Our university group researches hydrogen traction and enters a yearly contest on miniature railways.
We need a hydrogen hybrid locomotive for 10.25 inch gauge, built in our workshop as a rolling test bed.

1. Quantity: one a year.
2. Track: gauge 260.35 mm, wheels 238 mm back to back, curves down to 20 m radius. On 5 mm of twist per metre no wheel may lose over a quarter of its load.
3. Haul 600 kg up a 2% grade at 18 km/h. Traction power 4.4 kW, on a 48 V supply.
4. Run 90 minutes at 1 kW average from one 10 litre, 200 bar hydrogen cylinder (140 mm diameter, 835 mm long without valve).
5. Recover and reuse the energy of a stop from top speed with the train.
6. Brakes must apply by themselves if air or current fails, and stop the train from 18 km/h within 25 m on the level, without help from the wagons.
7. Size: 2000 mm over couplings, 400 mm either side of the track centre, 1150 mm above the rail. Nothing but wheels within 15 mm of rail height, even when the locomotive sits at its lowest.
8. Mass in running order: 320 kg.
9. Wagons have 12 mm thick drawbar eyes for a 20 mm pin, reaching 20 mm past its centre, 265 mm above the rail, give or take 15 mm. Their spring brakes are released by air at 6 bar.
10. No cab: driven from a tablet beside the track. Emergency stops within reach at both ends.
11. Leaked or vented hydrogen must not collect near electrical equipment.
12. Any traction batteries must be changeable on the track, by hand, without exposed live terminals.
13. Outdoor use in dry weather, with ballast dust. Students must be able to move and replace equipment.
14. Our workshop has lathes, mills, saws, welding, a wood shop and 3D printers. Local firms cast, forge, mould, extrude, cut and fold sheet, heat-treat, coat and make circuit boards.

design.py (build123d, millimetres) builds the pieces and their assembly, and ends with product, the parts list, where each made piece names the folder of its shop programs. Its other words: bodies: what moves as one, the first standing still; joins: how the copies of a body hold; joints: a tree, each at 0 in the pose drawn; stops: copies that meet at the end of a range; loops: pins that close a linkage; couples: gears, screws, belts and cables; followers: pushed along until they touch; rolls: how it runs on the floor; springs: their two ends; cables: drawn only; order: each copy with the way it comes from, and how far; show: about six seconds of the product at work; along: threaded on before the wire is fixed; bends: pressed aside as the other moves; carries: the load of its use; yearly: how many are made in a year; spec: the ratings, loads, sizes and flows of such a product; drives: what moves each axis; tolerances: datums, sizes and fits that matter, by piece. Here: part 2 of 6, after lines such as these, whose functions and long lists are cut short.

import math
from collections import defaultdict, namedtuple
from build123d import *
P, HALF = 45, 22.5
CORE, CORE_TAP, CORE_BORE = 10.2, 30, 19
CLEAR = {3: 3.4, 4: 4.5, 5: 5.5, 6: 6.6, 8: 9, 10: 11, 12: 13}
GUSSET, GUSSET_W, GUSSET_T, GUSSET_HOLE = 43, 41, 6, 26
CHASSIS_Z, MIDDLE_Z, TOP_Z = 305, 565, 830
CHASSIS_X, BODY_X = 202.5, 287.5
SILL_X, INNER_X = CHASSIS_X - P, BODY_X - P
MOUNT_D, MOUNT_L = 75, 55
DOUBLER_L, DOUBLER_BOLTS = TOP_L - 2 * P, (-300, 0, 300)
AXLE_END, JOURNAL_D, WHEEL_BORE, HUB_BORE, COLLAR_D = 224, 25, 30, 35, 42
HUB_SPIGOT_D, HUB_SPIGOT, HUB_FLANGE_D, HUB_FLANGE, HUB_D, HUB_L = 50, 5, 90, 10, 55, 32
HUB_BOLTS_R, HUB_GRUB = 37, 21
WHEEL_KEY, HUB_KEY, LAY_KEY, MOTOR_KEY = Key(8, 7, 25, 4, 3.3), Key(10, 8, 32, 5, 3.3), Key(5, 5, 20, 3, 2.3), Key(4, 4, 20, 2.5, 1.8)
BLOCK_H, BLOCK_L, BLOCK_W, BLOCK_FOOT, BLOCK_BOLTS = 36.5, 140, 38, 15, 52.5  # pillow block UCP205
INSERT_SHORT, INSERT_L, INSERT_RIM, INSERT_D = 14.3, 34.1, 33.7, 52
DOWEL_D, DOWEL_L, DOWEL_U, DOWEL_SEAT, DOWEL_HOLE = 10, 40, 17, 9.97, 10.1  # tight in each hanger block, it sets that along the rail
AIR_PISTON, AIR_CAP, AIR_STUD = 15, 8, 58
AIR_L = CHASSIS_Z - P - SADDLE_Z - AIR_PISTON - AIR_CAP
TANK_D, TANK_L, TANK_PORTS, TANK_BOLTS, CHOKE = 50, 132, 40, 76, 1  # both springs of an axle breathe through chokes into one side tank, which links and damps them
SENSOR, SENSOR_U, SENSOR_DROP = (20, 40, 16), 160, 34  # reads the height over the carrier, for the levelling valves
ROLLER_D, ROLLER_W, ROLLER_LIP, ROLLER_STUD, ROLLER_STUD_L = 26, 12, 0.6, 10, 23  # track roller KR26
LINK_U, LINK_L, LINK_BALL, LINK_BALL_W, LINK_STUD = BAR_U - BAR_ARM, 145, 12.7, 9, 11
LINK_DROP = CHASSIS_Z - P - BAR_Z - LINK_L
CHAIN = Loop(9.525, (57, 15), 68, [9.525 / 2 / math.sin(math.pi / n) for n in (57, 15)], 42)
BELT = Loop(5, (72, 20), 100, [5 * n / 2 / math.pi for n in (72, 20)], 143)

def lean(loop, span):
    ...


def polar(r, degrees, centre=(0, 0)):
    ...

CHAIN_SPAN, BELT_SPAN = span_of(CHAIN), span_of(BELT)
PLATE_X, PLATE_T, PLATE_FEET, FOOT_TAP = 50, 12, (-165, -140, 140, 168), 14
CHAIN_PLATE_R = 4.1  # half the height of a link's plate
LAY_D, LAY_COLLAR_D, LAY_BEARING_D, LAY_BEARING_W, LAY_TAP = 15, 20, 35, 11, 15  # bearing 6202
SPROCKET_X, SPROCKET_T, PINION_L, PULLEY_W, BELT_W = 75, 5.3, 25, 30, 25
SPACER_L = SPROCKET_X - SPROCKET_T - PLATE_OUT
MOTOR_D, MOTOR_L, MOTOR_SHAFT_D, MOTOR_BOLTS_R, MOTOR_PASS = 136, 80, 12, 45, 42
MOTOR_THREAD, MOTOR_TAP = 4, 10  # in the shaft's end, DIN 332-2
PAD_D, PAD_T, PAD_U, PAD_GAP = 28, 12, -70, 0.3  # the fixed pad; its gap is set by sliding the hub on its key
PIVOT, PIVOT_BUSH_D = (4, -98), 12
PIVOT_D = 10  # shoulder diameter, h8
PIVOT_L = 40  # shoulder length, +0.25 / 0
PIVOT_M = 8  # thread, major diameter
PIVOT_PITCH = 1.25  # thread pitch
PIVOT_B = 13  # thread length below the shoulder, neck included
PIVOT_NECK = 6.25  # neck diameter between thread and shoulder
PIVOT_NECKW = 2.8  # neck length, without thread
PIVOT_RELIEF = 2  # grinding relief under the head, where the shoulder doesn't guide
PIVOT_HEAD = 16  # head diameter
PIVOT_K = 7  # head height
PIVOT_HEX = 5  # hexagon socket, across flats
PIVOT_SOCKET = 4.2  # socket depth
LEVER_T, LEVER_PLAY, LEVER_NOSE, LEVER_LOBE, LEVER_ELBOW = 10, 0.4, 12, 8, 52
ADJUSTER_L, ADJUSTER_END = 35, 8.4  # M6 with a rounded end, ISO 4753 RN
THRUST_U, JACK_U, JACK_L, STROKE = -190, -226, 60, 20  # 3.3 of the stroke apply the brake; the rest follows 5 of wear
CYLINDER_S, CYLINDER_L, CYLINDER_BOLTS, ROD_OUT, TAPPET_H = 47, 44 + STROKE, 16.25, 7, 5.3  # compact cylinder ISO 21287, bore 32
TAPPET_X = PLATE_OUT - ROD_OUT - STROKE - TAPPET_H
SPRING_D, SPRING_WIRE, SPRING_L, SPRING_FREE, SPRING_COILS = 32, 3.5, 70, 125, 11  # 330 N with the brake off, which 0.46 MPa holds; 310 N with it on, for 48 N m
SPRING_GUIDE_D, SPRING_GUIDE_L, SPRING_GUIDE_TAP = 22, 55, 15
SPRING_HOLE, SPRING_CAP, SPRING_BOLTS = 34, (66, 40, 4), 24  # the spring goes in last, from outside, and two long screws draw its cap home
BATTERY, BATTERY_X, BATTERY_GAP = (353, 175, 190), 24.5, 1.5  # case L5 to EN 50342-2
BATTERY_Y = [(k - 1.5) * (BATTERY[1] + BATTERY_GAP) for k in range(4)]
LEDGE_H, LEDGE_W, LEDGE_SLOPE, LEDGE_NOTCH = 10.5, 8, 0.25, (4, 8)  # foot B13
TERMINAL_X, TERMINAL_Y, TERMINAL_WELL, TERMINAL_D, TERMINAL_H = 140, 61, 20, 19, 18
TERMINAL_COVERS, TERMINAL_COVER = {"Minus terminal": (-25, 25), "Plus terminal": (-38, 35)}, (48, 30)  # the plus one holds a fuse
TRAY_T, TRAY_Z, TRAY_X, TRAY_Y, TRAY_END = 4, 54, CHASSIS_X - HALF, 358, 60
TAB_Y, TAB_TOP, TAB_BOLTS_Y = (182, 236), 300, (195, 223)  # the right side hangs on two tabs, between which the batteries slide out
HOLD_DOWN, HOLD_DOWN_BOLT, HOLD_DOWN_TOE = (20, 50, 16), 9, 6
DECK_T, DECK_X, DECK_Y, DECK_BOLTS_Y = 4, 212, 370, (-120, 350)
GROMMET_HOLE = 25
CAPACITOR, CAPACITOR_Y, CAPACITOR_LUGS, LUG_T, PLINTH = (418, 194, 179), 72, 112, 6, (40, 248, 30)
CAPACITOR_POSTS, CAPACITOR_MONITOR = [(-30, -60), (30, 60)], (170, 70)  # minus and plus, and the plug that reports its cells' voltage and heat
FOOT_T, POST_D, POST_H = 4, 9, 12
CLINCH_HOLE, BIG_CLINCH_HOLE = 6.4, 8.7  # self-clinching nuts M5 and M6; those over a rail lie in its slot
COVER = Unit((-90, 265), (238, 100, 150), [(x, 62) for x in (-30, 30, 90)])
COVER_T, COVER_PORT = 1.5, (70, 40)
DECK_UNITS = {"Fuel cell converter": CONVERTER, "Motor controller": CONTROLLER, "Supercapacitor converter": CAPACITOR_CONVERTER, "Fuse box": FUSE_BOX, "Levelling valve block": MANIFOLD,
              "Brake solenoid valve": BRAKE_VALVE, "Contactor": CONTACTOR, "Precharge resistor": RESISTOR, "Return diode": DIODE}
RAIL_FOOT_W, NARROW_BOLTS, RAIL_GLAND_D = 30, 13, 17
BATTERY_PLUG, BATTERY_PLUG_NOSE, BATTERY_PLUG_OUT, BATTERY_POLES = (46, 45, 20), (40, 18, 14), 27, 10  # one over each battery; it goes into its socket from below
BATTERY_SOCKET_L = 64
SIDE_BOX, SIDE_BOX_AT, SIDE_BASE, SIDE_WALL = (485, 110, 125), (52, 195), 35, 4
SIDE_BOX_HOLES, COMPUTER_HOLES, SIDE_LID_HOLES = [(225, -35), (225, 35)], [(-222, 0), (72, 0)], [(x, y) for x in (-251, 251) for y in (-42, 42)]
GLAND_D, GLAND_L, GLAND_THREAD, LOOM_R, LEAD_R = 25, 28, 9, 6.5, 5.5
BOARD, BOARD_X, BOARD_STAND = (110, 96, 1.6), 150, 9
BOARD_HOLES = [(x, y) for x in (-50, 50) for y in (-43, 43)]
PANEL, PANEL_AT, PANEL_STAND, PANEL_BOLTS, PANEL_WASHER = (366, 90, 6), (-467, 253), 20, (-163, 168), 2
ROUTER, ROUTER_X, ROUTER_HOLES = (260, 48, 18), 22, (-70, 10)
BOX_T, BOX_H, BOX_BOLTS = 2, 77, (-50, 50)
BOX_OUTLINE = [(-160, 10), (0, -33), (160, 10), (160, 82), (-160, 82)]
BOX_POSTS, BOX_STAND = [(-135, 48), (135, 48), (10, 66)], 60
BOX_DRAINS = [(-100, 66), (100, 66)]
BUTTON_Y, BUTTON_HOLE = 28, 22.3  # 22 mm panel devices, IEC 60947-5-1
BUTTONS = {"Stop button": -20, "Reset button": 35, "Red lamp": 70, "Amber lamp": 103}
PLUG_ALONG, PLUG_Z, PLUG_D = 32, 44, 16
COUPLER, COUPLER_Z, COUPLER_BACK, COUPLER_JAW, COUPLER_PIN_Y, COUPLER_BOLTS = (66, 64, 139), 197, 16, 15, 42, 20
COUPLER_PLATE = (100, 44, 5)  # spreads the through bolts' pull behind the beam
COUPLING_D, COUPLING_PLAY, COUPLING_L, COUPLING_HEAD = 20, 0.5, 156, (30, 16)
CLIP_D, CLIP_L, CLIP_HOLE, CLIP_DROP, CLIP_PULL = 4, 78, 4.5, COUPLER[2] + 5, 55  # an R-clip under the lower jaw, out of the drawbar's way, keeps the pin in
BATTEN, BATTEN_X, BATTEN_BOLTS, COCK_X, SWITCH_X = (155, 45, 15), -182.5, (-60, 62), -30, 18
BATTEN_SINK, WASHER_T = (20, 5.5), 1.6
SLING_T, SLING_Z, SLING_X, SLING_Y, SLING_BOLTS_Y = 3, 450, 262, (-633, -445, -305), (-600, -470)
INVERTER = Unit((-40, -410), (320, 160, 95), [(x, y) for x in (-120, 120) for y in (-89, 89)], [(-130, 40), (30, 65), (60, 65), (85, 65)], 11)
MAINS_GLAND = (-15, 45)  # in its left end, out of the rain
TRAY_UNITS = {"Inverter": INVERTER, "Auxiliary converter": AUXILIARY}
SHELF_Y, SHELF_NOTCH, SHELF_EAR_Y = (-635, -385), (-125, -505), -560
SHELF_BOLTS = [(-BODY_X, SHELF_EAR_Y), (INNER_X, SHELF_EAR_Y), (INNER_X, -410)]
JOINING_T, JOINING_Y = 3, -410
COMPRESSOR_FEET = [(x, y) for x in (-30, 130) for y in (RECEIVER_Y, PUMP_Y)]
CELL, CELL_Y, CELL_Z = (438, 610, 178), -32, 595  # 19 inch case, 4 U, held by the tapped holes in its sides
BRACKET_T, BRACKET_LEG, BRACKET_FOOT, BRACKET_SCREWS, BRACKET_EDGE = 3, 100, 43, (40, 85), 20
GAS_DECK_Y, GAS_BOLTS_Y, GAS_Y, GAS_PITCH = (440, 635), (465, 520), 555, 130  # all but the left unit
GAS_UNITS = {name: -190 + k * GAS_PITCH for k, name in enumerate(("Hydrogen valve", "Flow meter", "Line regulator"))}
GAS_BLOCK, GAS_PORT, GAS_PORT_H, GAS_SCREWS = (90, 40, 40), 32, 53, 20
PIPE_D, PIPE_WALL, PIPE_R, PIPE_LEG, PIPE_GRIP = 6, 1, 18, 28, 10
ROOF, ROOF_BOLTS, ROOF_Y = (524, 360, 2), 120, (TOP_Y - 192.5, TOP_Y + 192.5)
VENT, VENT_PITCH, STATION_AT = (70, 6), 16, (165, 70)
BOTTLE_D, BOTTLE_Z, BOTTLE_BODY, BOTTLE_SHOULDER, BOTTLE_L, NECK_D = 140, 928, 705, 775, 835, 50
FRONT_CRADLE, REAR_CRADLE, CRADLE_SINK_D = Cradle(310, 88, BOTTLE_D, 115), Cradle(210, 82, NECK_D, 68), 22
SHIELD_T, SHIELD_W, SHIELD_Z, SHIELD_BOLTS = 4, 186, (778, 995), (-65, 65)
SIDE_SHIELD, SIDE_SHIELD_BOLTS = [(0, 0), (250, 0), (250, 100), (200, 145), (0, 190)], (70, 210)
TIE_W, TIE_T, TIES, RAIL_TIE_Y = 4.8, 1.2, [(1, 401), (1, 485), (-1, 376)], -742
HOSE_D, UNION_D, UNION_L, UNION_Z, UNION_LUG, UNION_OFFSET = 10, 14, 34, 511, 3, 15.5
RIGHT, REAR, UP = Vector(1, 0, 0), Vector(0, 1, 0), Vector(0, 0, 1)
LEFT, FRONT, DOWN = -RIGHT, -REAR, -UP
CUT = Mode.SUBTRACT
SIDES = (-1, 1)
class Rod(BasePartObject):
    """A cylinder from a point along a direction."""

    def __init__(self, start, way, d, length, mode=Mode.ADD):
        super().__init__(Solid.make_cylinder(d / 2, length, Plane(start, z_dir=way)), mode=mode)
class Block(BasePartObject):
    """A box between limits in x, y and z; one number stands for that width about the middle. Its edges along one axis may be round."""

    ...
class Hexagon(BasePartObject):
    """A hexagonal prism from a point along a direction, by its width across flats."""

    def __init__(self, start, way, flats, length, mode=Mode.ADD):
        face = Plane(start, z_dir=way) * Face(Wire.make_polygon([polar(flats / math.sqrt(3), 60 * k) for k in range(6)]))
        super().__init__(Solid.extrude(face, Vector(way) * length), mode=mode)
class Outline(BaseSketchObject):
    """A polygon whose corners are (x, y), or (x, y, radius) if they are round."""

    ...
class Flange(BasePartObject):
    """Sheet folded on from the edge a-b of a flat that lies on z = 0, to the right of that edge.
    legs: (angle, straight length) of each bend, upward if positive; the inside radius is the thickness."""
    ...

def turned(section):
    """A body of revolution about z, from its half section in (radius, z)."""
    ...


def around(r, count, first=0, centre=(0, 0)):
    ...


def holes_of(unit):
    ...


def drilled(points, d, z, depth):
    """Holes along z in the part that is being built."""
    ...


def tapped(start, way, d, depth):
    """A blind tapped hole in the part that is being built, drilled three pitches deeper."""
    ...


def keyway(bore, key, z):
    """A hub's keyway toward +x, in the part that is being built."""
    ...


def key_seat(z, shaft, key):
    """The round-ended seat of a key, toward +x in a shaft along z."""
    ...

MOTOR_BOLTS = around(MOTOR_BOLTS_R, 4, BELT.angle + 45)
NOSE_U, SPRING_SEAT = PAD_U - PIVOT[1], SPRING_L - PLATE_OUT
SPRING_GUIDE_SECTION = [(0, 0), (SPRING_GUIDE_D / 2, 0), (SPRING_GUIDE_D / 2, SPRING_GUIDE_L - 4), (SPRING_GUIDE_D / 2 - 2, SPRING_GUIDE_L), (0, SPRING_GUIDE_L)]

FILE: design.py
def lever_outline():
    """About its pivot, with the brake off: the nose carries the adjusting screw, the tail the spring's tongue and the tappet's lobe, and its end meets the release screw."""
    seat, tail, end, lobe = SPRING_SEAT - PIVOT[0], THRUST_U - PIVOT[1], JACK_U - PIVOT[1] - 8, TAPPET_X - LEVER_LOBE - PIVOT[0]
    elbow, nose = (seat + 6, -LEVER_ELBOW), LEVER_NOSE / 2
    with BuildSketch() as outline:
        Circle(PIVOT_BUSH_D)
        Outline([(-nose, 0), (nose, 0), (nose, NOSE_U + 9, 3), (-nose, NOSE_U + 9, 3)])
        SlotCenterPoint((elbow[0] / 2, elbow[1] / 2), elbow, 20)
        Outline([(seat, elbow[1]), (seat + 14, elbow[1]), (seat + 14, tail - 3), (seat + 10, tail - 20), (seat + 10, end, 3), (seat, end, 3),
                 (seat, tail - 9), (seat - 10, tail - 9, 3), (seat - 10, tail + 9, 3), (seat, tail + 9)])
        with Locations((lobe, tail - 3)):
            Circle(LEVER_LOBE)
    return outline.sketch


def make_brake_lever():
    with BuildPart() as lever:
        extrude(lever_outline(), amount=LEVER_T)
        drilled([(0, 0)], PIVOT_BUSH_D, 0, LEVER_T)
        Rod((-LEVER_NOSE / 2, NOSE_U, LEVER_T / 2), RIGHT, 6, LEVER_NOSE, CUT)
    return lever.part


def make_brake_spring():
    with BuildPart() as spring:
        Rod((0, 0, 0), UP, SPRING_D, SPRING_L)
        Rod((0, 0, 0), UP, SPRING_D - 2 * SPRING_WIRE, SPRING_L, CUT)
    return spring.part


def make_spring_cap():
    with BuildPart() as cap:
        with BuildSketch():
            SlotOverall(*SPRING_CAP[:2], rotation=90)
            with GridLocations(0, SPRING_BOLTS, 1, 3):
                Circle(CLEAR[6] / 2, mode=CUT)
        extrude(amount=SPRING_CAP[2])
    return cap.part


def make_spring_guide():
    with BuildPart() as guide:
        add(turned(SPRING_GUIDE_SECTION))
        tapped((0, 0, 0), UP, 6, SPRING_GUIDE_TAP)
    return guide.part


# ---------------------------------------------------------------- Trays, decks and boxes

def on_side_wall(point):
    """A point of the clear box's frame as (y, z) of the locomotive."""
    return SIDE_BOX_AT[0] - point[0], SIDE_BOX_AT[1] + point[1]


TRAY_BOLTS = [(-CHASSIS_X, y) for y in DOUBLER_BOLTS]
TAB_BOLTS = [Vector(CHASSIS_X + HALF, e * y, CHASSIS_Z - HALF) for e in SIDES for y in TAB_BOLTS_Y]
HOLD_DOWN_SPOTS = {s: [(BATTERY_X + s * (BATTERY[0] / 2 + HOLD_DOWN_BOLT), y) for y in BATTERY_Y] for s in SIDES}
TRAY_NUTS = HOLD_DOWN_SPOTS[-1] + HOLD_DOWN_SPOTS[1]
TRAY_STUDS = [on_side_wall(p) for p in SIDE_BOX_HOLES + COMPUTER_HOLES]
DECK_BOLTS = [(s * SILL_X, y) for s in SIDES for y in DECK_BOLTS_Y]
CAPACITOR_BOLTS = [(s * SILL_X, CAPACITOR_Y + e * CAPACITOR_LUGS) for s in SIDES for e in SIDES]
DECK_GRID = [(x, y) for x in range(-100, 101, 50) for y in range(-325, 300, 50)]  # spare nuts between the rails, for units that move
DECK_NUTS = [p for unit in (*DECK_UNITS.values(), COVER) for p in holes_of(unit)] + DECK_GRID
SLING_NUTS = [p for unit in TRAY_UNITS.values() for p in holes_of(unit)]
SLING_BOLTS = [(s * BODY_X, y) for s in SIDES for y in SLING_BOLTS_Y]
GAS_BOLTS = [(s * INNER_X, y) for s in SIDES for y in GAS_BOLTS_Y]
ROOF_SPOTS = [(s * INNER_X, e * ROOF_BOLTS) for s in SIDES for e in SIDES]
STATION_SPOTS = [(STATION_AT[0] + s * 24, STATION_AT[1] + s * 24) for s in SIDES]


def folded_floor(x, y, t):
    """The flat between four bends, 2 x by 2 y outside, with a relief at each corner. Gives the ends of the four bend edges, anticlockwise from the front."""
    a, b = x - 2 * t, y - 2 * t
    Block(2 * a, 2 * (b - t), (0, t))
    Block(2 * (a - t), 2 * b, (0, t))
    return [((t - a, -b), (a - t, -b)), ((a, t - b), (a, b - t)), ((a - t, b), (t - a, b)), ((-a, b - t), (-a, t - b))]


def make_battery_tray():
    """A wall on the left, a low one at each end, and two tabs on the right."""
    t, height = TRAY_T, CHASSIS_Z - P - TRAY_Z
    left, right, end = 2 * t - TRAY_X, CHASSIS_X + HALF - t, TRAY_Y - 2 * t
    with BuildPart() as tray:
        Block((left, right), 2 * (end - t), (0, t))
        Block((left + t, right), 2 * end, (0, t))
        Flange((left, end - t), (left, t - end), t, [(90, height - 4 * t), (-90, P - 2 * t)])
        for edge in (((left + t, -end), (right, -end)), ((right, end), (left + t, end))):
            Flange(*edge, t, [(90, TRAY_END - 2 * t)])
        for e in SIDES:
            Flange(*[(right, y) for y in sorted(e * y for y in TAB_Y)], t, [(90, TAB_TOP - TRAY_Z - 2 * t)])
        drilled(TRAY_BOLTS, CLEAR[8], height - t, t)
        for bolt in TAB_BOLTS:
            Rod(bolt + DOWN * TRAY_Z, RIGHT, CLEAR[8], t, CUT)
        drilled(TRAY_NUTS, BIG_CLINCH_HOLE, 0, t)
        drilled([(BATTERY_X + s * 140, e * 320) for s in SIDES for e in SIDES], 10, 0, t)  # drains
        for y, z in TRAY_STUDS:
            Rod((-TRAY_X, y, z - TRAY_Z), RIGHT, 5, t, CUT)
    return tray.part


def make_lower_deck():
    with BuildPart() as deck:
        Block(2 * DECK_X, 2 * DECK_Y, (0, DECK_T), 8)
        drilled(DECK_BOLTS + CAPACITOR_BOLTS, CLEAR[8], 0, DECK_T)
        drilled(DECK_NUTS, CLINCH_HOLE, 0, DECK_T)
    return deck.part


def make_plinth():
    """Insulates the supercapacitor module from the deck."""
    with BuildPart() as plinth:
        Block(*PLINTH[:2], (0, PLINTH[2]))
        drilled([(0, e * CAPACITOR_LUGS) for e in SIDES], CLEAR[8], 0, PLINTH[2])
    return plinth.part


def make_contactor_cover():
    """Its top lies on z = 0 and its walls hang down; the front one, which faces the supercapacitors, is short."""
    (x, y, height), t = COVER.size, COVER_T
    with BuildPart() as cover:
        for k, edge in enumerate(folded_floor(x / 2, y / 2, t)):
            Flange(*edge, t, [[(-90, height / 2)], [(-90, height - 2 * t)], [(-90, height - 4 * t), (90, 17)], [(-90, height - 2 * t)]][k])
        drilled(COVER.holes, CLEAR[5], t - height, t)
        Block((x / 2 - t, x / 2), COVER_PORT[0], (-height - 20, t - height + COVER_PORT[1] + 50), 12, Axis.X, CUT)  # cable way
    return cover.part


def make_side_panel():
    with BuildPart() as panel:
        Block(*PANEL[:2], (0, PANEL[2]), 3)
        drilled([(x, CHASSIS_Z - HALF - PANEL_AT[1]) for x in PANEL_BOLTS], CLEAR[8], 0, PANEL[2])
        drilled([(x, 0) for x in ROUTER_HOLES], CLEAR[4], 0, PANEL[2])
    return panel.part


def make_interlock_board():
    with BuildPart() as board:
        Block(*BOARD[:2], (0, BOARD[2]))
        drilled(BOARD_HOLES, 3.2, 0, BOARD[2])
    return board.part


def inset(points, by):
    """The corners of an anticlockwise polygon, moved inward."""
    corners = [Vector(p) for p in points]
    normals = [UP.cross(b - a).normalized() for a, b in zip(corners, corners[1:] + corners[:1])]
    return [c + (m + n) * (by / (1 + m.dot(n))) for c, m, n in zip(corners, normals[-1:] + normals[:-1], normals)]


PROW = (Vector(BOX_OUTLINE[2]) - Vector(BOX_OUTLINE[1])).normalized()
PLUG_AT, PLUG_WAY = Vector(BOX_OUTLINE[1]) + PROW * PLUG_ALONG + UP * PLUG_Z, PROW.cross(UP)
BOX_PORT = Vector(-90, BOX_OUTLINE[3][1], 32)


def make_control_box():
    t = BOX_T
    corners = inset(BOX_OUTLINE, 2 * t)
    edges = [(a + (b - a).normalized(), b - (b - a).normalized()) for a, b in zip(corners, corners[1:] + corners[:1])]
    with BuildPart() as box:
        with BuildSketch():
            Outline([(p.X, p.Y) for edge in edges for p in edge])
        extrude(amount=t)
        for edge in edges:
            Flange(*edge, t, [(90, BOX_H - 2 * t)])
        drilled([(x, 0) for x in BOX_BOLTS], CLEAR[8], 0, t)
        drilled(BOX_POSTS, CLEAR[5], 0, t)
        drilled(BOX_DRAINS, 8, 0, t)
        Rod(PLUG_AT, -PLUG_WAY, PLUG_D + 0.3, t, CUT)
        Rod(BOX_PORT, FRONT, GROMMET_HOLE, t, CUT)
    return box.part


def make_button_panel():
    with BuildPart() as panel:
        with BuildSketch():
            Outline([(p.X, p.Y, 4) for p in inset(BOX_OUTLINE, BOX_T + 1)])
        extrude(amount=BOX_T)
        drilled(BOX_POSTS, CLEAR[5], 0, BOX_T)
        drilled([(x, BUTTON_Y) for x in BUTTONS.values()], BUTTON_HOLE, 0, BOX_T)
    return panel.part


def make_inverter_tray():
    t, (front, wall_end, rear) = SLING_T, SLING_Y
    a, b, height, tongue = SLING_X - 2 * t, front + 2 * t, MIDDLE_Z - P - SLING_Z, INNER_X - HALF - 5
    with BuildPart() as tray:
        with BuildSketch():
            half = [(a - t, b), (a - t, b + t), (a, b + t), (a, wall_end), (tongue, wall_end, 8), (tongue, rear, 8)]
            Outline(half + [(-x, *rest) for x, *rest in half[::-1]])
        extrude(amount=t)
        Flange((t - a, b), (a - t, b), t, [(90, height - 2 * t - 1)])
        for edge in (((a, b + t), (a, wall_end)), ((-a, wall_end), (-a, b + t))):
            Flange(*edge, t, [(90, height - 4 * t), (-90, P - 2 * t)])
        drilled(SLING_BOLTS, CLEAR[8], height - t, t)
        drilled(SLING_NUTS, CLINCH_HOLE, 0, t)
    return tray.part


def make_compressor_shelf():
    x, (front, rear), (notch_x, notch_y) = INNER_X + HALF, SHELF_Y, SHELF_NOTCH
    with BuildPart() as shelf:
        with BuildSketch():
            ear = [(-x, SHELF_EAR_Y + HALF), (-x - P, SHELF_EAR_Y + HALF, 5), (-x - P, SHELF_EAR_Y - HALF, 5), (-x, SHELF_EAR_Y - HALF)]
            Outline([(-x, front, 5), (x, front, 5), (x, rear, 5), (notch_x, rear, 5), (notch_x, notch_y, 15), (-x, notch_y, 5), *ear])
        extrude(amount=DECK_T)
        drilled(SHELF_BOLTS, CLEAR[8], 0, DECK_T)
        drilled(COMPRESSOR_FEET, CLEAR[6], 0, DECK_T)
    return shelf.part


def bracket_screws(bracket):
    return [(x, s * (bracket.height / 2 - BRACKET_EDGE)) for x in BRACKET_SCREWS for s in SIDES]


def make_cell_bracket(bracket):
    """Its leg lies on the fuel cell's side, at z = 0, and its foot on a post, at x = 0."""
    t, half = BRACKET_T, bracket.height / 2
    with BuildPart() as angle:
        Block((2 * t, BRACKET_LEG), bracket.height, (0, t))
        Flange((2 * t, half), (2 * t, -half), t, [(90, BRACKET_FOOT - 2 * t)])
        drilled(bracket_screws(bracket), CLEAR[5], 0, t)
        for s in SIDES:
            Rod((0, s * bracket.pitch / 2, INNER_X - CELL[0] / 2), RIGHT, CLEAR[8], t, CUT)
    return angle.part


def make_gas_deck():
    with BuildPart() as deck:
        Block(2 * INNER_X + P, GAS_DECK_Y, (0, DECK_T), 5)
        drilled(GAS_BOLTS, CLEAR[8], 0, DECK_T)
        drilled([(x + s * GAS_SCREWS, GAS_Y) for x in GAS_UNITS.values() for s in SIDES], CLEAR[6], 0, DECK_T)
    return deck.part


def make_gas_pipe():
    """A U of stainless tube from one unit's port to the next, about its left end."""
    span = GAS_PITCH - 2 * GAS_PORT
    with BuildPart() as pipe:
        with BuildLine(Plane.XZ) as path:
            FilletPolyline((0, 0), (0, PIPE_LEG + PIPE_R), (span, PIPE_LEG + PIPE_R), (span, 0), radius=PIPE_R)
        with BuildSketch():
            Circle(PIPE_D / 2)
            Circle(PIPE_D / 2 - PIPE_WALL, mode=CUT)
        sweep(path=path.wire())
    return pipe.part


def make_top_deck():
    with BuildPart() as deck:
        with BuildSketch():
            RectangleRounded(*ROOF[:2], 5)
            with GridLocations(0, VENT_PITCH, 1, 15):
                SlotOverall(*VENT, mode=CUT)  # lets leaked gas rise
        extrude(amount=ROOF[2])
        drilled(ROOF_SPOTS, CLEAR[8], 0, ROOF[2])
        drilled(STATION_SPOTS, CLEAR[4], 0, ROOF[2])
    return deck.part


def make_front_shield():
    with BuildPart() as shield:
        Block(SHIELD_W, tuple(z - TOP_Z + HALF for z in SHIELD_Z), (0, SHIELD_T), 2)
        drilled([(x, 0) for x in SHIELD_BOLTS], CLEAR[8], 0, SHIELD_T)
    return shield.part


def make_side_shield():
    with BuildPart() as shield:
        with BuildSketch():
            Outline([(*p, 3) for p in SIDE_SHIELD])
        extrude(amount=SHIELD_T)
        drilled([(x, HALF) for x in SIDE_SHIELD_BOLTS], CLEAR[8], 0, SHIELD_T)
    return shield.part


def cradle_outline(cradle):
    with BuildSketch() as outline:
        Rectangle(cradle.length, cradle.height, align=(Align.CENTER, Align.MIN))
        with Locations((0, BOTTLE_Z - TOP_Z)):
            Circle(cradle.seat / 2, mode=CUT)
    return outline.sketch


def make_cradle(cradle):
    """Lying on its side, with y up."""
    with BuildPart() as block:
        extrude(cradle_outline(cradle), amount=P)
        with Locations(*[Location((s * cradle.bolts, cradle.height, HALF), (-90, 0, 0)) for s in SIDES]):
            CounterBoreHole(CLEAR[8] / 2, CRADLE_SINK_D / 2, cradle.height - P)
    return block.part


def make_valve_batten():
    with BuildPart() as batten:
        Block(*BATTEN[:2], (0, BATTEN[2]))
        drilled([(x, 0) for x in BATTEN_BOLTS], CLEAR[8], 0, BATTEN[2])
        with Locations(*[(x, 0, BATTEN[2]) for x in (COCK_X, SWITCH_X)]):
            CounterBoreHole(CLEAR[6] / 2, BATTEN_SINK[0] / 2, BATTEN_SINK[1])
    return batten.part


COUPLER_BOLT_Z = CHASSIS_Z - HALF - COUPLER_Z
COUPLING_SECTION = [(0, -COUPLING_L), (COUPLING_D / 2 - 3, -COUPLING_L), (COUPLING_D / 2, 6 - COUPLING_L), (COUPLING_D / 2, 0), (COUPLING_HEAD[0] / 2, 0), (COUPLING_HEAD[0] / 2, COUPLING_HEAD[1], 4), (0, COUPLING_HEAD[1])]


def make_coupler():
    """A jaw for the drawbar; its back lies on y = 0."""
    width, depth, height = COUPLER
    with BuildPart() as coupler:
        Block(width, (-depth, 0), (0, height))
        Block(2 * width, (-2 * depth, -COUPLER_BACK), (COUPLER_JAW, height - COUPLER_JAW), 4, Axis.X, CUT)
        drilled([(0, -COUPLER_PIN_Y)], COUPLING_D + COUPLING_PLAY, 0, height)
        for s in SIDES:
            Rod((s * COUPLER_BOLTS, 0, COUPLER_BOLT_Z), FRONT, 10, COUPLER_BACK, CUT)
    return coupler.part


def make_coupler_plate():
    with BuildPart() as plate:
        Block(*COUPLER_PLATE[:2], (0, COUPLER_PLATE[2]), 4)
        drilled([(s * COUPLER_BOLTS, 0) for s in SIDES], CLEAR[10], 0, COUPLER_PLATE[2])
    return plate.part


def make_coupling_pin():
    with BuildPart() as pin:
        add(turned(COUPLING_SECTION))
        Rod((-COUPLING_D / 2, 0, -CLIP_DROP), RIGHT, CLIP_HOLE, COUPLING_D, CUT)
    return pin.part


# ---------------------------------------------------------------- Bought: fasteners

CAP_HEADS = {4: (7, 4), 6: (10, 6), 8: (13, 8), 12: (18, 12)}  # ISO 4762
BUTTON_HEADS = {3: (5.7, 1.65), 4: (7.6, 2.2), 5: (9.5, 2.75), 6: (10.5, 3.3), 8: (14, 4.4)}  # ISO 7380
HEX_HEADS = {6: (10, 4), 8: (13, 5.3)}  # ISO 4017
FLANGE_HEADS = {6: (10, 6.6, 14.2, 1.1), 8: (13, 8.1, 18, 1.2), 10: (15, 9.2, 22.3, 1.5), 12: (16, 11.5, 26.6, 1.8)}  # DIN 6921
SHOULDER_HEADS = {8: (6, 11, 13, 5.5), 16: (12, 18, 24, 10)}  # thread, its length and head as in ISO 7379
NUTS = {6: (10, 5.2), 10: (16, 5), 12: (18, 6), 16: (24, 8), 22: (28, 6)}
LOCK_NUTS = {5: (8, 4.7, 6.2), 6: (10, 5.2, 7), 8: (13, 6.8, 9.2)}  # ISO 7040


def shank(d, length):
    return [(0, -length), (0.4 * d, -length), (d / 2, 0.1 * d - length), (d / 2, 0)]


def make_cap_screw(d, length):
    head, height = CAP_HEADS[d]
    with BuildPart() as screw:
        add(turned(shank(d, length) + [(head / 2, 0), (head / 2, 0.9 * height), (head / 2 - 0.1 * height, height), (0, height)]))
        Hexagon((0, 0, height), DOWN, 0.8 * d, 0.55 * height, CUT)
    return screw.part


def make_button_screw(d, length):
    head, height = BUTTON_HEADS[d]
    with BuildPart() as screw:
        with BuildSketch(Plane.XZ):
            with BuildLine():
                Polyline((0.2 * head, height), (0, height), *shank(d, length), (head / 2, 0), (head / 2, 0.15 * height))
                RadiusArc((head / 2, 0.15 * height), (0.2 * head, height), -0.55 * head)
            make_face()
        revolve(axis=Axis.Z)
        Hexagon((0, 0, height), DOWN, 0.6 * d, 0.6 * height, CUT)
    return screw.part


def make_hex_bolt(d, length):
    with BuildPart() as bolt:
        add(turned(shank(d, length) + [(0, 0)]))
        Hexagon((0, 0, 0), UP, *HEX_HEADS[d])
    return bolt.part


def make_adjusting_screw():
    """Its end is a ball's cap, so that it bears on the middle of the pad however the lever stands."""
    rise = ADJUSTER_END - math.sqrt(ADJUSTER_END ** 2 - 3 ** 2)
    with BuildPart() as screw:
        with BuildSketch(Plane.XZ):
            with BuildLine():
                Polyline((3, rise - ADJUSTER_L), (3, 0), (0, 0), (0, -ADJUSTER_L))
                TangentArc((0, -ADJUSTER_L), (3, rise - ADJUSTER_L), tangent=(1, 0))
            make_face()
        revolve(axis=Axis.Z)
        Hexagon((0, 0, 0), UP, *HEX_HEADS[6])
    return screw.part


def make_flange_bolt(d, length):
    flats, height, flange, edge = FLANGE_HEADS[d]
    with BuildPart() as bolt:
        add(turned(shank(d, length) + [(flange / 2, 0), (flange / 2, edge), (0.6 * flats, 2 * edge), (0, 2 * edge)]))
        Hexagon((0, 0, 0), UP, flats, height)
    return bolt.part


def make_shoulder_screw(d, length, play=0):
    (thread, reach, head, height), r = SHOULDER_HEADS[d], (d - play) / 2
    with BuildPart() as screw:
        add(turned([(x, z - length) for x, z in shank(thread, reach)] + [(r, -length), (r, 0), (head / 2, 0), (head / 2, height - 0.6), (head / 2 - 0.6, height), (0, height)]))
        Hexagon((0, 0, height), DOWN, d / 2, 0.6 * height, CUT)
    return screw.part


def make_pivot_screw():
    down = (Align.CENTER, Align.CENTER, Align.MAX)
    with BuildPart() as screw:
        with Locations((0, 0, PIVOT_L + PIVOT_K)):
            Cylinder(PIVOT_HEAD / 2, PIVOT_K, align=down)
        chamfer(screw.edges().group_by(Axis.Z)[-1], 0.04 * PIVOT_HEAD)
        with BuildSketch(Plane.XY.offset(PIVOT_L + PIVOT_K)):
            RegularPolygon(PIVOT_HEX / 2, 6, major_radius=False)
        extrude(amount=-PIVOT_SOCKET, mode=Mode.SUBTRACT)
        with Locations((0, 0, PIVOT_L)):
            Cylinder(0.47 * PIVOT_D, PIVOT_RELIEF, align=down)
        with Locations((0, 0, PIVOT_L - PIVOT_RELIEF)):
            Cylinder(PIVOT_D / 2, PIVOT_L - PIVOT_RELIEF, align=down)  # the ground shoulder
        chamfer(screw.edges().group_by(Axis.Z)[0], 0.03 * PIVOT_D)
        Cylinder(PIVOT_NECK / 2, PIVOT_NECKW, align=down)
        with Locations((0, 0, -PIVOT_NECKW)):
            Cylinder(PIVOT_M / 2, PIVOT_B - PIVOT_NECKW, align=down)  # the thread, at its major diameter
        chamfer(screw.edges().group_by(Axis.Z)[0], 0.6 * PIVOT_PITCH)
    return screw.part


def make_set_screw(d, length):
    with BuildPart() as screw:
        add(turned(shank(d, length) + [(0, 0)]))
        Hexagon((0, 0, 0), DOWN, d / 2, length / 2, CUT)
    return screw.part


def make_nut(d):
    with BuildPart() as nut:
        Hexagon((0, 0, 0), UP, *NUTS[d])
        Rod((0, 0, 0), UP, d, NUTS[d][1], CUT)
    return nut.part


def make_ring(bore, outside, length):
    with BuildPart() as ring:
        Rod((0, 0, 0), UP, outside, length)
        Rod((0, 0, 0), UP, bore, length, CUT)
    return ring.part


def make_lock_nut(d):
    flats, hexagon, height = LOCK_NUTS[d]
    with BuildPart() as nut:
        Hexagon((0, 0, 0), UP, flats, hexagon)
        Rod((0, 0, 0), UP, 0.9 * flats, height)
        Rod((0, 0, 0), UP, d, height, CUT)
    return nut.part


def make_clinch_nut(d, hole, outside, height):
    return turned([(d / 2, -0.9), (hole / 2, -0.9), (hole / 2, 0), (outside / 2, 0), (outside / 2, height), (d / 2, height)])


def make_dowel():
    r = DOWEL_D / 2
    return turned([(0, 0), (r - 0.5, 0), (r, 2), (r, DOWEL_L - 1), (r - 0.5, DOWEL_L), (0, DOWEL_L)])


def make_r_clip():
    """As it sits on the coupling pin, which runs along z; its straight leg lies on the x axis."""
    grip, loop, bend, y = (COUPLING_D + CLIP_D) / 2 + 0.05, 2.4 * CLIP_D, 2 * CLIP_D, 3.2 * CLIP_D
    x = math.sqrt((grip + bend) ** 2 - y ** 2)
    back = -x - math.sqrt((bend + loop) ** 2 - (y - loop) ** 2)
    f, g, tip = loop / (loop + bend), grip / (grip + bend), CLIP_L + back - loop - CLIP_D / 2
    with BuildPart() as clip:
        with BuildLine() as wire:
            run = Line((tip, 0), (back, 0))
            for end in ((back - f * (x + back), loop + f * (y - loop)), (-g * x, g * y), (g * x, g * y), (x + 0.77 * bend, y - 0.64 * bend)):
                run = TangentArc(run @ 1, end, tangent=run % 1)
        with BuildSketch(Plane((tip, 0, 0), z_dir=LEFT)):
            Circle(CLIP_D / 2)
        sweep(path=wire.line)
    return clip.part


def make_hold_down():
    """Its heel stands on z = 0, and its toe wedges down the foot of a battery that ends at x = 0; its tooth enters the foot's notch."""
    (length, width, height), toe = HOLD_DOWN, HOLD_DOWN_TOE
    with BuildPart() as clamp:
        with BuildSketch(Plane.XZ):
            Outline([(-toe, LEDGE_H + toe * LEDGE_SLOPE), (0, LEDGE_H), (length - 4, LEDGE_H), (length - 4, 0), (length, 0), (length, height, 3), (-toe, height)])
        extrude(amount=width / 2, both=True)
        Block((0.2 - LEDGE_NOTCH[0], 0), LEDGE_NOTCH[1] - 0.2, (4, height))
        drilled([(HOLD_DOWN_BOLT, 0)], CLEAR[6], 0, height)
    return clamp.part


def make_clinch_stud(length):
    return turned([(r, -z) for r, z in shank(5, length)] + [(0, 0)])


def make_key(key):
    with BuildPart() as piece:
        with BuildSketch():
            SlotOverall(key.length, key.width)
        extrude(amount=key.height)
    return piece.part


def make_standoff(length, stud=0):
    """M5, tapped at the top; below it has a stud or is tapped too."""
    with BuildPart() as post:
        Hexagon((0, 0, 0), UP, 8, length)
        Rod((0, 0, length), DOWN, 5, 12, CUT)
        Rod((0, 0, 0), *((DOWN, 5, stud) if stud else (UP, 5, 12, CUT)))
    return post.part

def make_hammer_nut():
    """Its shoulders lie on z = 0, under the lips of a slot that runs along x; two corners are round, so that it turns one way."""
    w, h, round_ = 4.9, 9.75, 4.41
    with BuildPart() as nut:
        with BuildSketch(Plane.YZ):
            Outline([(-h, 0), (-h, -3.5), (2.5 - h, -6), (h - 2.5, -6), (h, -3.5), (h, 0)])
        extrude(amount=w, both=True)
        with BuildSketch():
            Outline([(w, h, round_), (-w, h), (-w, -h, round_), (w, -h)])
        extrude(amount=-6, mode=Mode.INTERSECT)
        with BuildSketch():
            Outline([(w, w, round_), (-w, w), (-w, -w, round_), (w, -w)])
        extrude(amount=2.5)
        Rod((0, 0, -6), UP, 8, 9, CUT)
    return nut.part


def make_gusset():
    """Its legs lie on z = 0 and x = 0."""
    with BuildPart() as gusset:
        with BuildSketch(Plane.XZ):
            Outline([(0, 0), (GUSSET, 0), (GUSSET, GUSSET_T), (GUSSET_T, GUSSET), (0, GUSSET)])
        extrude(amount=GUSSET_W / 2, both=True)
        Block((GUSSET_T, P), GUSSET_W - 8, (GUSSET_T, P), mode=CUT)
        Rod((GUSSET_HOLE, 0, 0), UP, CLEAR[8], GUSSET_T, CUT)
        Rod((0, 0, GUSSET_HOLE), RIGHT, CLEAR[8], GUSSET_T, CUT)
    return gusset.part


def make_joining_plate():
    with BuildPart() as plate:
        Block(2 * P, P, (0, JOINING_T), 3)
        drilled([(s * HALF, 0) for s in SIDES], CLEAR[8], 0, JOINING_T)
    return plate.part


def make_end_cap():
    with BuildPart() as cap:
        Block(P, P, (0, 4), 3)
        Rod((0, 0, 0), DOWN, CORE + 0.06, 10)
    return cap.part


def make_grommet(t):
    """For a 25 hole in a sheet that lies on z = 0."""
    r = GROMMET_HOLE / 2
    return turned([(9.5, -2), (r, -2), (r + 1.2, 0), (r, 0), (r, t), (r + 2.5, t), (r + 2.5, t + 2, 1), (9.5, t + 2)])


LOOM_SPOTS, LEAD_SPOTS = around(LOOM_R, 8, 22.5) + [(0, 0)], around(LEAD_R, 4, 45)


def make_gland(spots, d):
    """Its insert seals round each of several cables; it stands on a wall at z = 0."""
    with BuildPart() as gland:
        add(turned([(0, -GLAND_THREAD), (GLAND_D / 2, -GLAND_THREAD), (GLAND_D / 2, 0), (13, 0), (13, GLAND_L, 3), (0, GLAND_L)]))
        for z in (0, 12):
            Hexagon((0, 0, z), UP, 29, 8)
        drilled(spots, d, -GLAND_THREAD, GLAND_THREAD + GLAND_L)
    return gland.part


def make_cable_tie(hose):
    """Round a profile, and round a hose on its -x face if there is one."""
    x = -HALF - hose
    path = [(HALF, -HALF, 3), (HALF, HALF, 3), (-HALF, HALF, 3)] + ([(x, -12, 4), (x, -HALF, 5)] if hose else [(-HALF, -HALF, 3)])
    with BuildPart() as tie:
        with BuildSketch():
            Outline(path)
            offset(amount=TIE_T)
            Outline(path, CUT)
        extrude(amount=TIE_W)
        Block((HALF, HALF + 5), (-16, -9), (-1, TIE_W + 1))
    return tie.part


def make_hose_union():
    """Joins two hoses along y; its lug lies on z = 0, about the screw."""
    with BuildPart() as union:
        Block((-UNION_OFFSET, 10), 20, (0, UNION_LUG), 3)
        Rod((-UNION_OFFSET, -UNION_L / 2, UNION_D / 2), REAR, UNION_D, UNION_L)
        Rod((-UNION_OFFSET, -UNION_L / 2, UNION_D / 2), REAR, HOSE_D - 3, UNION_L, CUT)
        drilled([(0, 0)], CLEAR[8], 0, UNION_LUG)
    return union.part


# ---------------------------------------------------------------- Bought: running gear

def make_pillow_block():
    """UCP205: the shaft lies along y, the foot on z = 0."""
    with BuildPart() as housing:
        Block(BLOCK_L, BLOCK_W, (0, BLOCK_FOOT), 11)
        with BuildSketch(Plane.XZ):
            with Locations((0, BLOCK_H)):
                Circle(34.5)
            Outline([(-38, 8), (38, 8), (34.5, BLOCK_H), (-34.5, BLOCK_H)])
        extrude(amount=12.5, both=True)
        Rod((0, 0, BLOCK_H), Vector(5, 0, 6).normalized(), 7, 41)  # grease nipple
        Rod((0, -BLOCK_W / 2, BLOCK_H), REAR, INSERT_D - 5, BLOCK_W, CUT)
        Rod((0, -8.5, BLOCK_H), REAR, INSERT_D, 17, CUT)
        with BuildSketch():
            with GridLocations(2 * BLOCK_BOLTS, 0, 2, 1):
                SlotOverall(18, 13)
        extrude(amount=BLOCK_FOOT, mode=CUT)
    return housing.part


def make_insert_outer_ring():
    with BuildPart() as ring:
        Rod((0, -8.5, BLOCK_H), REAR, INSERT_D, 17)
        Rod((0, -8.5, BLOCK_H), REAR, INSERT_RIM + 0.1, 17, CUT)
    return ring.part


GRUB_Y, GRUB_WAYS = INSERT_SHORT - INSERT_L + 4, [Vector(s * math.sin(math.radians(60)), 0, 0.5) for s in SIDES]


def make_insert_inner_ring():
    with BuildPart() as ring:
        Rod((0, INSERT_SHORT, BLOCK_H), FRONT, INSERT_RIM, INSERT_L)
        Rod((0, INSERT_SHORT, BLOCK_H), FRONT, JOURNAL_D, INSERT_L, CUT)
        for way in GRUB_WAYS:
            Rod((0, GRUB_Y, BLOCK_H), way, 6, INSERT_RIM, CUT)
    return ring.part


def make_link_stud():
    """Its flange bears on z = 0, and its ball hangs below."""
    with BuildPart() as stud:
        add(turned([(r, -z) for r, z in shank(8, LINK_STUD)] + [(9, 0), (9, -2), (3, -2), (3, -LINK_DROP), (0, -LINK_DROP)]))
        Hexagon((0, 0, -2), DOWN, 11, 5)
        with Locations((0, 0, -LINK_DROP)):
            Sphere(LINK_BALL / 2)
    return stud.part


def make_drop_link():
    """About its upper ball; its eye lies across x."""
    with BuildPart() as link:
        add(turned([(0, 3), (9, 3, 1), (9, -9), (5.5, -14), (5.5, -28), (3, -28), (3, 30 - LINK_L), (5.5, 30 - LINK_L), (5.5, 14 - LINK_L), (3, 8 - LINK_L), (0, 8 - LINK_L)]))
        Rod((-3.4, 0, -LINK_L), RIGHT, 20, 6.8)
        with Locations((0, 0, 0), (0, 0, -LINK_L)):
            Sphere(LINK_BALL / 2 + 0.02, mode=CUT)
    return link.part


def make_link_ball():
    with BuildPart() as ball:
        Sphere(LINK_BALL / 2)
        Block(LINK_BALL, LINK_BALL, LINK_BALL_W, mode=Mode.INTERSECT)
        Rod((0, 0, -LINK_BALL_W / 2), UP, 6.02, LINK_BALL_W, CUT)
    return ball.part


def make_air_piston():
    with BuildPart() as piston:
        add(turned([(0, 0), (20, 0), (20, AIR_PISTON - 3), (24, AIR_PISTON), (0, AIR_PISTON)]))
        Rod((0, 0, 0), UP, 8, 12, CUT)
    return piston.part


def make_air_bellows():
    return turned([(20, 0), (31, 0, 6), (31, AIR_L, 6), (20, AIR_L), (20, AIR_L - 3), (28, AIR_L - 3, 3), (28, 3, 3), (20, 3)])


def make_air_cap():
    """Its top face lies on z = 0; air comes down the stud."""
    return turned([(2, -AIR_CAP), (28, -AIR_CAP), (28, 0, 2), (6, 0), (6, AIR_STUD), (3, AIR_STUD), (3, AIR_STUD - 6), (2, AIR_STUD - 6)])


def make_air_elbow(thread):
    """A push-in elbow for 6 mm tube, which leaves toward +x."""
    with BuildPart() as elbow:
        Rod((0, 0, 0), DOWN, thread, 4.5)
        Hexagon((0, 0, 0), UP, 11, 5)
        Rod((0, 0, 5), UP, 10, 12)
        Rod((0, 0, 11), RIGHT, 9.5, 17)
        Rod((0, 0, -5), UP, 3, 17, CUT)
        Rod((0, 0, 11), RIGHT, 3, 17, CUT)
    return elbow.part


def rail_foot(bolts, width):
    """A foot for two M8 screws in a rail's slot, in the part that is being built."""
    Block(2 * bolts + 20, width, (0, FOOT_T), 4)
    drilled([(s * bolts, 0) for s in SIDES], CLEAR[8], 0, FOOT_T)


TANK_AXIS, TANK_PORT_H = TANK_D / 2 + FOOT_T - 0.5, TANK_D / 2 + 10


def make_side_tank():
    """Along x on its foot; it is fed in the middle, and the two outer ports have the chokes."""
    with BuildPart() as tank:
        rail_foot(TANK_BOLTS, 20)
        with BuildSketch(Plane.XY.offset(TANK_AXIS)):
            RectangleRounded(TANK_L, TANK_D, 14)
            RectangleRounded(TANK_L - 4, TANK_D - 4, 12, mode=CUT)
            split(bisect_by=Plane.XZ, keep=Keep.BOTTOM)
        revolve(axis=Axis((0, 0, TANK_AXIS), RIGHT))
        for s, bore in ((-1, CHOKE), (0, 4), (1, CHOKE)):
            Rod((s * TANK_PORTS, TANK_PORT_H, TANK_AXIS), FRONT, 12, 11)
            Rod((s * TANK_PORTS, TANK_PORT_H, TANK_AXIS), FRONT, bore, 15, CUT)
    return tank.part


def make_height_sensor():
    """About its screw; it hangs toward +y and looks that way."""
    x, y, z = SENSOR
    with BuildPart() as sensor:
        Block(x, (-12, SENSOR_DROP), (0, FOOT_T), 3)
        Block(x, (SENSOR_DROP - y / 2, SENSOR_DROP + y / 2), (0, z), 2)
        Block(x - 8, (SENSOR_DROP + y / 2 - 1, SENSOR_DROP + y / 2), (3, z - 3), mode=CUT)  # window
        drilled([(0, 0)], CLEAR[8], 0, FOOT_T)
    return sensor.part


def make_breather():
    with BuildPart() as breather:
        Rod((0, 0, 0), DOWN, 9.73, 4.5)
        Hexagon((0, 0, 0), UP, 13, 4)
        Rod((0, 0, 4), UP, 10, 3)
        Rod((0, 0, -5), UP, 3, 12, CUT)
    return breather.part


def pitches(loop, span):
    """The place and outward angle of each roller or tooth, with the big wheel at the origin, and the angle of a gap on each wheel."""
    a = math.degrees(lean(loop, span))
    big, small = loop.teeth[0] * (0.5 + a / 180), loop.teeth[1] * (0.5 - a / 180)
    run = (loop.count - big - small) / 2
    hubs, first, found = ((0, 0), (span, 0)), (90 - a, 270 + a), []
    for s in range(loop.count):
        k = int(s >= big + run)
        on, wrap = s - k * (big + run), (big, small)[k]
        angle = first[k] + min(on, wrap) * 360 / loop.teeth[k]
        found.append((polar(loop.pitch * max(on - wrap, 0), angle + 90, polar(loop.radii[k], angle, hubs[k])), angle))
    return found, (found[0][1], found[math.ceil(big + run)][1])


def toothed(loop, span, k, tip, floor, seat, flank):
    """The outline of wheel k of a loop; tip and floor, the middle of a gap's seat, are measured from the pitch circle."""
    count, tip, first = loop.teeth[k], loop.radii[k] + tip, loop.angle + pitches(loop, span)[1][k]
    start = polar(seat, 90 + flank, (loop.radii[k] + floor, 0))
    along = start[0] * math.cos(math.radians(flank)) + start[1] * math.sin(math.radians(flank))
    end = polar(math.sqrt(along ** 2 - math.hypot(*start) ** 2 + tip ** 2) - along, flank, start)
    with BuildSketch() as wheel:
        with BuildLine() as gap:
            Line((end[0], -end[1]), (start[0], -start[1]))
            ThreePointArc((start[0], -start[1]), (loop.radii[k] + floor - seat, 0), start)
            Line(start, end)
            ThreePointArc(end, polar(tip, 180 / count), polar(tip, 360 / count - math.degrees(math.atan2(end[1], end[0]))))
        make_face([edge.rotate(Axis.Z, first + 360 * n / count) for n in range(count) for edge in gap.edges()])
    return wheel.sketch


def hull(loop, span, out):
    """The room inside a loop, out beyond its pitch line."""
    a, (big, small) = 90 - math.degrees(lean(loop, span)), (r + out for r in loop.radii)
    with BuildSketch() as room:
        with BuildLine():
            ThreePointArc(polar(big, a), (-big, 0), polar(big, -a))
            ThreePointArc(polar(small, a, (span, 0)), (span + small, 0), polar(small, -a, (span, 0)))
            for s in SIDES:
                Line(polar(big, s * a), polar(small, s * a, (span, 0)))
        make_face()
    return room.sketch


SPROCKET_TEETH, PULLEY_TEETH = (1.9, 0, 3.25, 25), (-0.575, -1.08, 1.65, 8)  # 06B and 5M


def make_chain_wheel():
    with BuildPart() as wheel:
        extrude(toothed(CHAIN, CHAIN_SPAN, 0, *SPROCKET_TEETH), amount=SPROCKET_T)
        drilled([(0, 0)], HUB_SPIGOT_D, 0, SPROCKET_T)
        drilled(around(HUB_BOLTS_R, 4, 45), CLEAR[6], 0, SPROCKET_T)
    return wheel.part


def make_pinion():
    with BuildPart() as pinion:
        extrude(toothed(CHAIN, CHAIN_SPAN, 1, *SPROCKET_TEETH), amount=SPROCKET_T)
        Rod((0, 0, 0), UP, 34, PINION_L)
        drilled([(0, 0)], LAY_D, 0, PINION_L)
        keyway(LAY_D, LAY_KEY, (0, PINION_L))
    return pinion.part


def make_chain():
    rollers = [place for place, _ in pitches(CHAIN, CHAIN_SPAN)[0]]
    with BuildSketch() as plates:
        add(hull(CHAIN, CHAIN_SPAN, 3))
        add(hull(CHAIN, CHAIN_SPAN, -3), mode=CUT)
        with Locations(*rollers):
            Circle(CHAIN_PLATE_R)
    with BuildPart() as chain:
        for side in SIDES:
            extrude(Pos(0, 0, side * 2.86) * plates.sketch, amount=2.6, dir=UP * side)
        with Locations(*rollers):
            Cylinder(3.175, 5.72)
    return chain.part


def make_roller_stud():
    """Its shoulder lies on z = 0 and its thread points to -z."""
    top = ROLLER_W + 2 * ROLLER_LIP
    with BuildPart() as stud:
        add(turned(shank(ROLLER_STUD, ROLLER_STUD_L) + [(9, 0), (9, 2), (7, 2), (7, top - 2), (9, top - 2), (9, top), (0, top)]))
        Hexagon((0, 0, top), DOWN, 5, 4, CUT)
    return stud.part


def make_roller_ring():
    r, top = ROLLER_D / 2, ROLLER_LIP + ROLLER_W
    return turned([(9.1, ROLLER_LIP), (r, ROLLER_LIP, 0.5), (r, top, 0.5), (9.1, top), (9.1, top - 1.45), (7.03, top - 1.45), (7.03, 2.05), (9.1, 2.05)])


def make_big_pulley():
    with BuildPart() as pulley:
        extrude(toothed(BELT, BELT_SPAN, 0, *PULLEY_TEETH), amount=PULLEY_W)
        for z in (0, PULLEY_W - 10):
            with Locations((0, 0, z)):
                add(make_ring(36, 98, 10), mode=CUT)
        drilled([(0, 0)], LAY_D, 0, PULLEY_W)
        keyway(LAY_D, LAY_KEY, (0, PULLEY_W))
    return pulley.part


def make_motor_pulley():
    with BuildPart() as pulley:
        extrude(toothed(BELT, BELT_SPAN, 1, *PULLEY_TEETH), amount=PULLEY_W)
        for z in (0, PULLEY_W - 1.5):
            Rod((0, 0, z), UP, 36, 1.5)
        drilled([(0, 0)], MOTOR_SHAFT_D, 0, PULLEY_W)
        keyway(MOTOR_SHAFT_D, MOTOR_KEY, (0, PULLEY_W))
    return pulley.part


def make_belt():
    with BuildPart() as belt:
        with BuildSketch():
            add(hull(BELT, BELT_SPAN, 1.17))
            add(hull(BELT, BELT_SPAN, -0.57), mode=CUT)
            with Locations(*[polar(-1.06, angle, place) for place, angle in pitches(BELT, BELT_SPAN)[0]]):
                Circle(1.4)
        extrude(amount=BELT_W / 2, both=True)
    return belt.part


MOTOR_SHOULDER, MOTOR_POSTS = PLATE_T + SPACER_L, [(-20, 42), (20, 42)]


def make_motor():
    """Its face lies on z = 0 and its shaft points to -z."""
    r = MOTOR_D / 2
    with BuildPart() as case:
        add(turned([(8.05, 0), (r, 0, 3), (r, 52, 4), (r - 12, 56), (r - 14, MOTOR_L, 4), (0, MOTOR_L), (0, 66), (8.05, 66), (8.05, 38), (r - 7, 38), (r - 7, 20), (8.05, 20)]))
        with PolarLocations(r, 12):
            Block(16, 18, (23, 35), mode=CUT)  # cooling windows
        drilled(MOTOR_BOLTS, 6, 0, 11)
        with Locations(*MOTOR_POSTS):
            Rod((0, 0, MOTOR_L), UP, POST_D, POST_H)
    return case.part


def make_motor_rotor():
    end, r = 0.5 - MOTOR_SHOULDER - PULLEY_W, MOTOR_SHAFT_D / 2
    with BuildPart() as rotor:
        add(turned([(0, end), (r - 0.5, end), (r, end + 0.5), (r, -MOTOR_SHOULDER), (8, -MOTOR_SHOULDER), (8, 22), (57, 22), (57, 36), (8, 36), (8, 66), (0, 66)]))
        extrude(key_seat(-MOTOR_SHOULDER - PULLEY_W / 2, MOTOR_SHAFT_D, MOTOR_KEY), amount=MOTOR_KEY.height, mode=CUT)
        Rod((0, 0, end), UP, MOTOR_THREAD, MOTOR_TAP, CUT)
    return rotor.part


ENCODER_L = 42


def make_encoder():
    return turned([(0, 0), (5.5, 0), (6, 0.5), (6, ENCODER_L - 6), (4, ENCODER_L - 6), (3, ENCODER_L), (0, ENCODER_L)])


def make_brake_pad(length, thread=0):
    """Its steel back lies on z = 0."""
    with BuildPart() as pad:
        add(turned([(0, 0), (PAD_D / 2 - 0.5, 0), (PAD_D / 2, 0.5), (PAD_D / 2, length - 0.5), (PAD_D / 2 - 0.5, length), (0, length)]))
        if thread:
            Rod((0, 0, 0), UP, 5, thread, CUT)
    return pad.part


CYLINDER_HOLES, CYLINDER_PORTS, PISTON_Z, PISTON_T = [(a * CYLINDER_BOLTS, b * CYLINDER_BOLTS) for a in SIDES for b in SIDES], (8.2, CYLINDER_L - 8.2), 18, 8


def make_brake_cylinder():
    with BuildPart() as body:
        Block(CYLINDER_S, CYLINDER_S, (0, CYLINDER_L), 4.7)
        Rod((0, 0, PISTON_Z), UP, 32, PISTON_T + STROKE, CUT)
        Rod((0, 0, PISTON_Z), UP, 12.1, CYLINDER_L, CUT)
        drilled(CYLINDER_HOLES, 6, CYLINDER_L - 12, 12)
        for z in CYLINDER_PORTS:
            Rod((0, -CYLINDER_S / 2, z), REAR, 9.73, 6, CUT)  # G1/8
            Rod((0, -CYLINDER_S / 2, z), REAR, 3, 14, CUT)
            Rod((0, -11, z), UP if z < PISTON_Z else DOWN, 3, 11, CUT)
    return body.part


def make_brake_rod():
    top = CYLINDER_L + ROD_OUT
    return turned([(0, PISTON_Z), (15.95, PISTON_Z), (15.95, PISTON_Z + PISTON_T), (6, PISTON_Z + PISTON_T), (6, top), (4, top), (4, top - 14), (0, top - 14)])


def make_rubber_mount():
    with BuildPart() as mount:
        r = MOUNT_D / 2
        add(turned([(0, 0), (r, 0), (r, 3), (r - 1, 4), (r - 1, MOUNT_L - 4), (r, MOUNT_L - 3), (r, MOUNT_L), (0, MOUNT_L)]))
        Rod((0, 0, 0), UP, 12, 14, CUT)
        Rod((0, 0, MOUNT_L), DOWN, 12, 14, CUT)
    return mount.part


# ---------------------------------------------------------------- Bought: electrics

def posts(points, z):
    with Locations(*points):
        Rod((0, 0, z), UP, POST_D, POST_H)


def make_unit(unit):
    """A bought box on a foot, with cooling fins at its ends."""
    x, y, z = unit.size
    with BuildPart() as box:
        Block(x, 2 * abs(unit.holes[0][1]) + 18, (0, FOOT_T), 3)
        Block(x, y, (FOOT_T, FOOT_T + z), 3)
        if unit.fins:
            with GridLocations(x, (y - 20) / unit.fins, 2, unit.fins):
                Block(10, 5, (FOOT_T + 4, FOOT_T + z), mode=CUT)
        posts(unit.posts, FOOT_T + z)
        drilled(unit.holes, CLEAR[5], 0, FOOT_T)
    return box.part


def make_inverter():
    with BuildPart() as inverter:
        add(make_unit(INVERTER))
        Rod((10 - INVERTER.size[0] / 2, *MAINS_GLAND), LEFT, 16, 18)
    return inverter.part


def make_battery():
    """Its posts stand in wells at the two corners of its +y edge."""
    x, y, z = BATTERY
    with BuildPart() as battery:
        Block(x, y, (0, z), 4)
        chamfer(battery.faces().sort_by(Axis.Z)[0].edges(), 3)
        with BuildSketch(Plane.XZ):
            for s in SIDES:
                Outline([(s * a, b) for a, b in ((x / 2, LEDGE_H), (x / 2, z - 40), (x / 2 - LEDGE_W, z - 40), (x / 2 - LEDGE_W, LEDGE_H + LEDGE_W * LEDGE_SLOPE))])
        extrude(amount=y, both=True, mode=CUT)
        Block(120, y - 50, (z - 3, z), 6, mode=CUT)  # filler strip
        for s in SIDES:
            Block((s * (x / 2 - LEDGE_NOTCH[0]), s * x), LEDGE_NOTCH[1], (0, 2 * LEDGE_H), mode=CUT)
            Block((s * (TERMINAL_X - 40), s * x), (TERMINAL_Y - 26, y), (z - TERMINAL_WELL, z), 6, mode=CUT)
            Rod((s * TERMINAL_X, TERMINAL_Y, z - TERMINAL_WELL), UP, TERMINAL_D, TERMINAL_H)
    return battery.part


def make_battery_terminal(span):
    """A post's clamp in its insulating cover, about the foot of the post; its lead leaves toward -y."""
    width, height = TERMINAL_COVER
    with BuildPart() as terminal:
        Block(span, width, (0, height), 5)
        fillet(terminal.faces().sort_by(Axis.Z)[-1].edges(), 1)
        Rod((0, 0, 0), UP, TERMINAL_D, TERMINAL_H + 1, CUT)
    return terminal.part


def plug_nose(play, mode):
    """The keyed nose of a battery's plug, in the part that is being built."""
    width, length, thick = (size + play for size in BATTERY_PLUG_NOSE)
    with Locations((0, BATTERY_PLUG[1], BATTERY_PLUG_OUT)):
        Block(width, (0, length), thick, 2, Axis.Y, mode)
        Block((4 - play, 10 + play), (0, length), (0, thick / 2 + 1.5), mode=mode)


def make_battery_socket():
    """On its bracket, with its mouth down."""
    width, mouth, thick = BATTERY_PLUG
    with BuildPart() as socket:
        rail_foot(NARROW_BOLTS, RAIL_FOOT_W)
        Block(width, (RAIL_FOOT_W / 2 - 4, mouth), (0, FOOT_T))
        Block(width, (mouth, mouth + BATTERY_SOCKET_L), (0, BATTERY_PLUG_OUT + thick / 2), 3, Axis.Y)
        plug_nose(0.2, CUT)
    return socket.part


def make_battery_plug():
    """In its socket's frame."""
    width, length, thick = BATTERY_PLUG
    with BuildPart() as plug:
        with Locations((0, 0, BATTERY_PLUG_OUT)):
            Block(width, (0, length), thick, 3, Axis.Y)
        plug_nose(0, Mode.ADD)
    return plug.part


def make_supercapacitor_module():
    x, y, z = CAPACITOR
    with BuildPart() as module:
        Block(x, y, (0, z), 3)
        with GridLocations(x, 20, 2, 9):
            Block(10, 11, (0, z - 12), mode=CUT)
        with GridLocations(20, y, 13, 2):
            Block(11, 8, (0, z - 12), mode=CUT)
        with GridLocations(2 * SILL_X, 0, 2, 1):
            Block(PLINTH[0], PLINTH[1], (0, LUG_T), 4)
        drilled([(s * SILL_X, e * CAPACITOR_LUGS) for s in SIDES for e in SIDES], CLEAR[8], 0, LUG_T)
        posts([CAPACITOR_POSTS[0], CAPACITOR_MONITOR], z)
        Rod((*CAPACITOR_POSTS[1], z), UP, 18, POST_H)
        Rod((*CAPACITOR_POSTS[1], z), UP, 8, POST_H, CUT)
    return module.part


def make_terminal_fuse():
    """Screwed into a terminal whose top lies on z = 0."""
    return turned(shank(8, 10) + [(9.5, 0), (9.5, 1 - POST_H), (14, 1 - POST_H), (14, 26, 4), (0, 26)])


DEVICE_L = 40


def make_panel_device(head):
    """A 22 mm button or lamp, about the panel's face."""
    return turned([(0, -DEVICE_L), (10, -DEVICE_L), (10, -14), (11, -14), (11, 0), *head])


STOP_HEAD = [(14.5, 0), (14.5, 11), (9, 11), (9, 26), (20, 26), (20, 39, 8), (0, 39)]
RESET_HEAD = [(14.5, 0), (14.5, 22, 1), (11.5, 22), (11.5, 27, 2), (0, 27)]
LAMP_HEAD = [(14, 0), (14, 14), (11, 14), (11, 28, 7), (0, 28)]
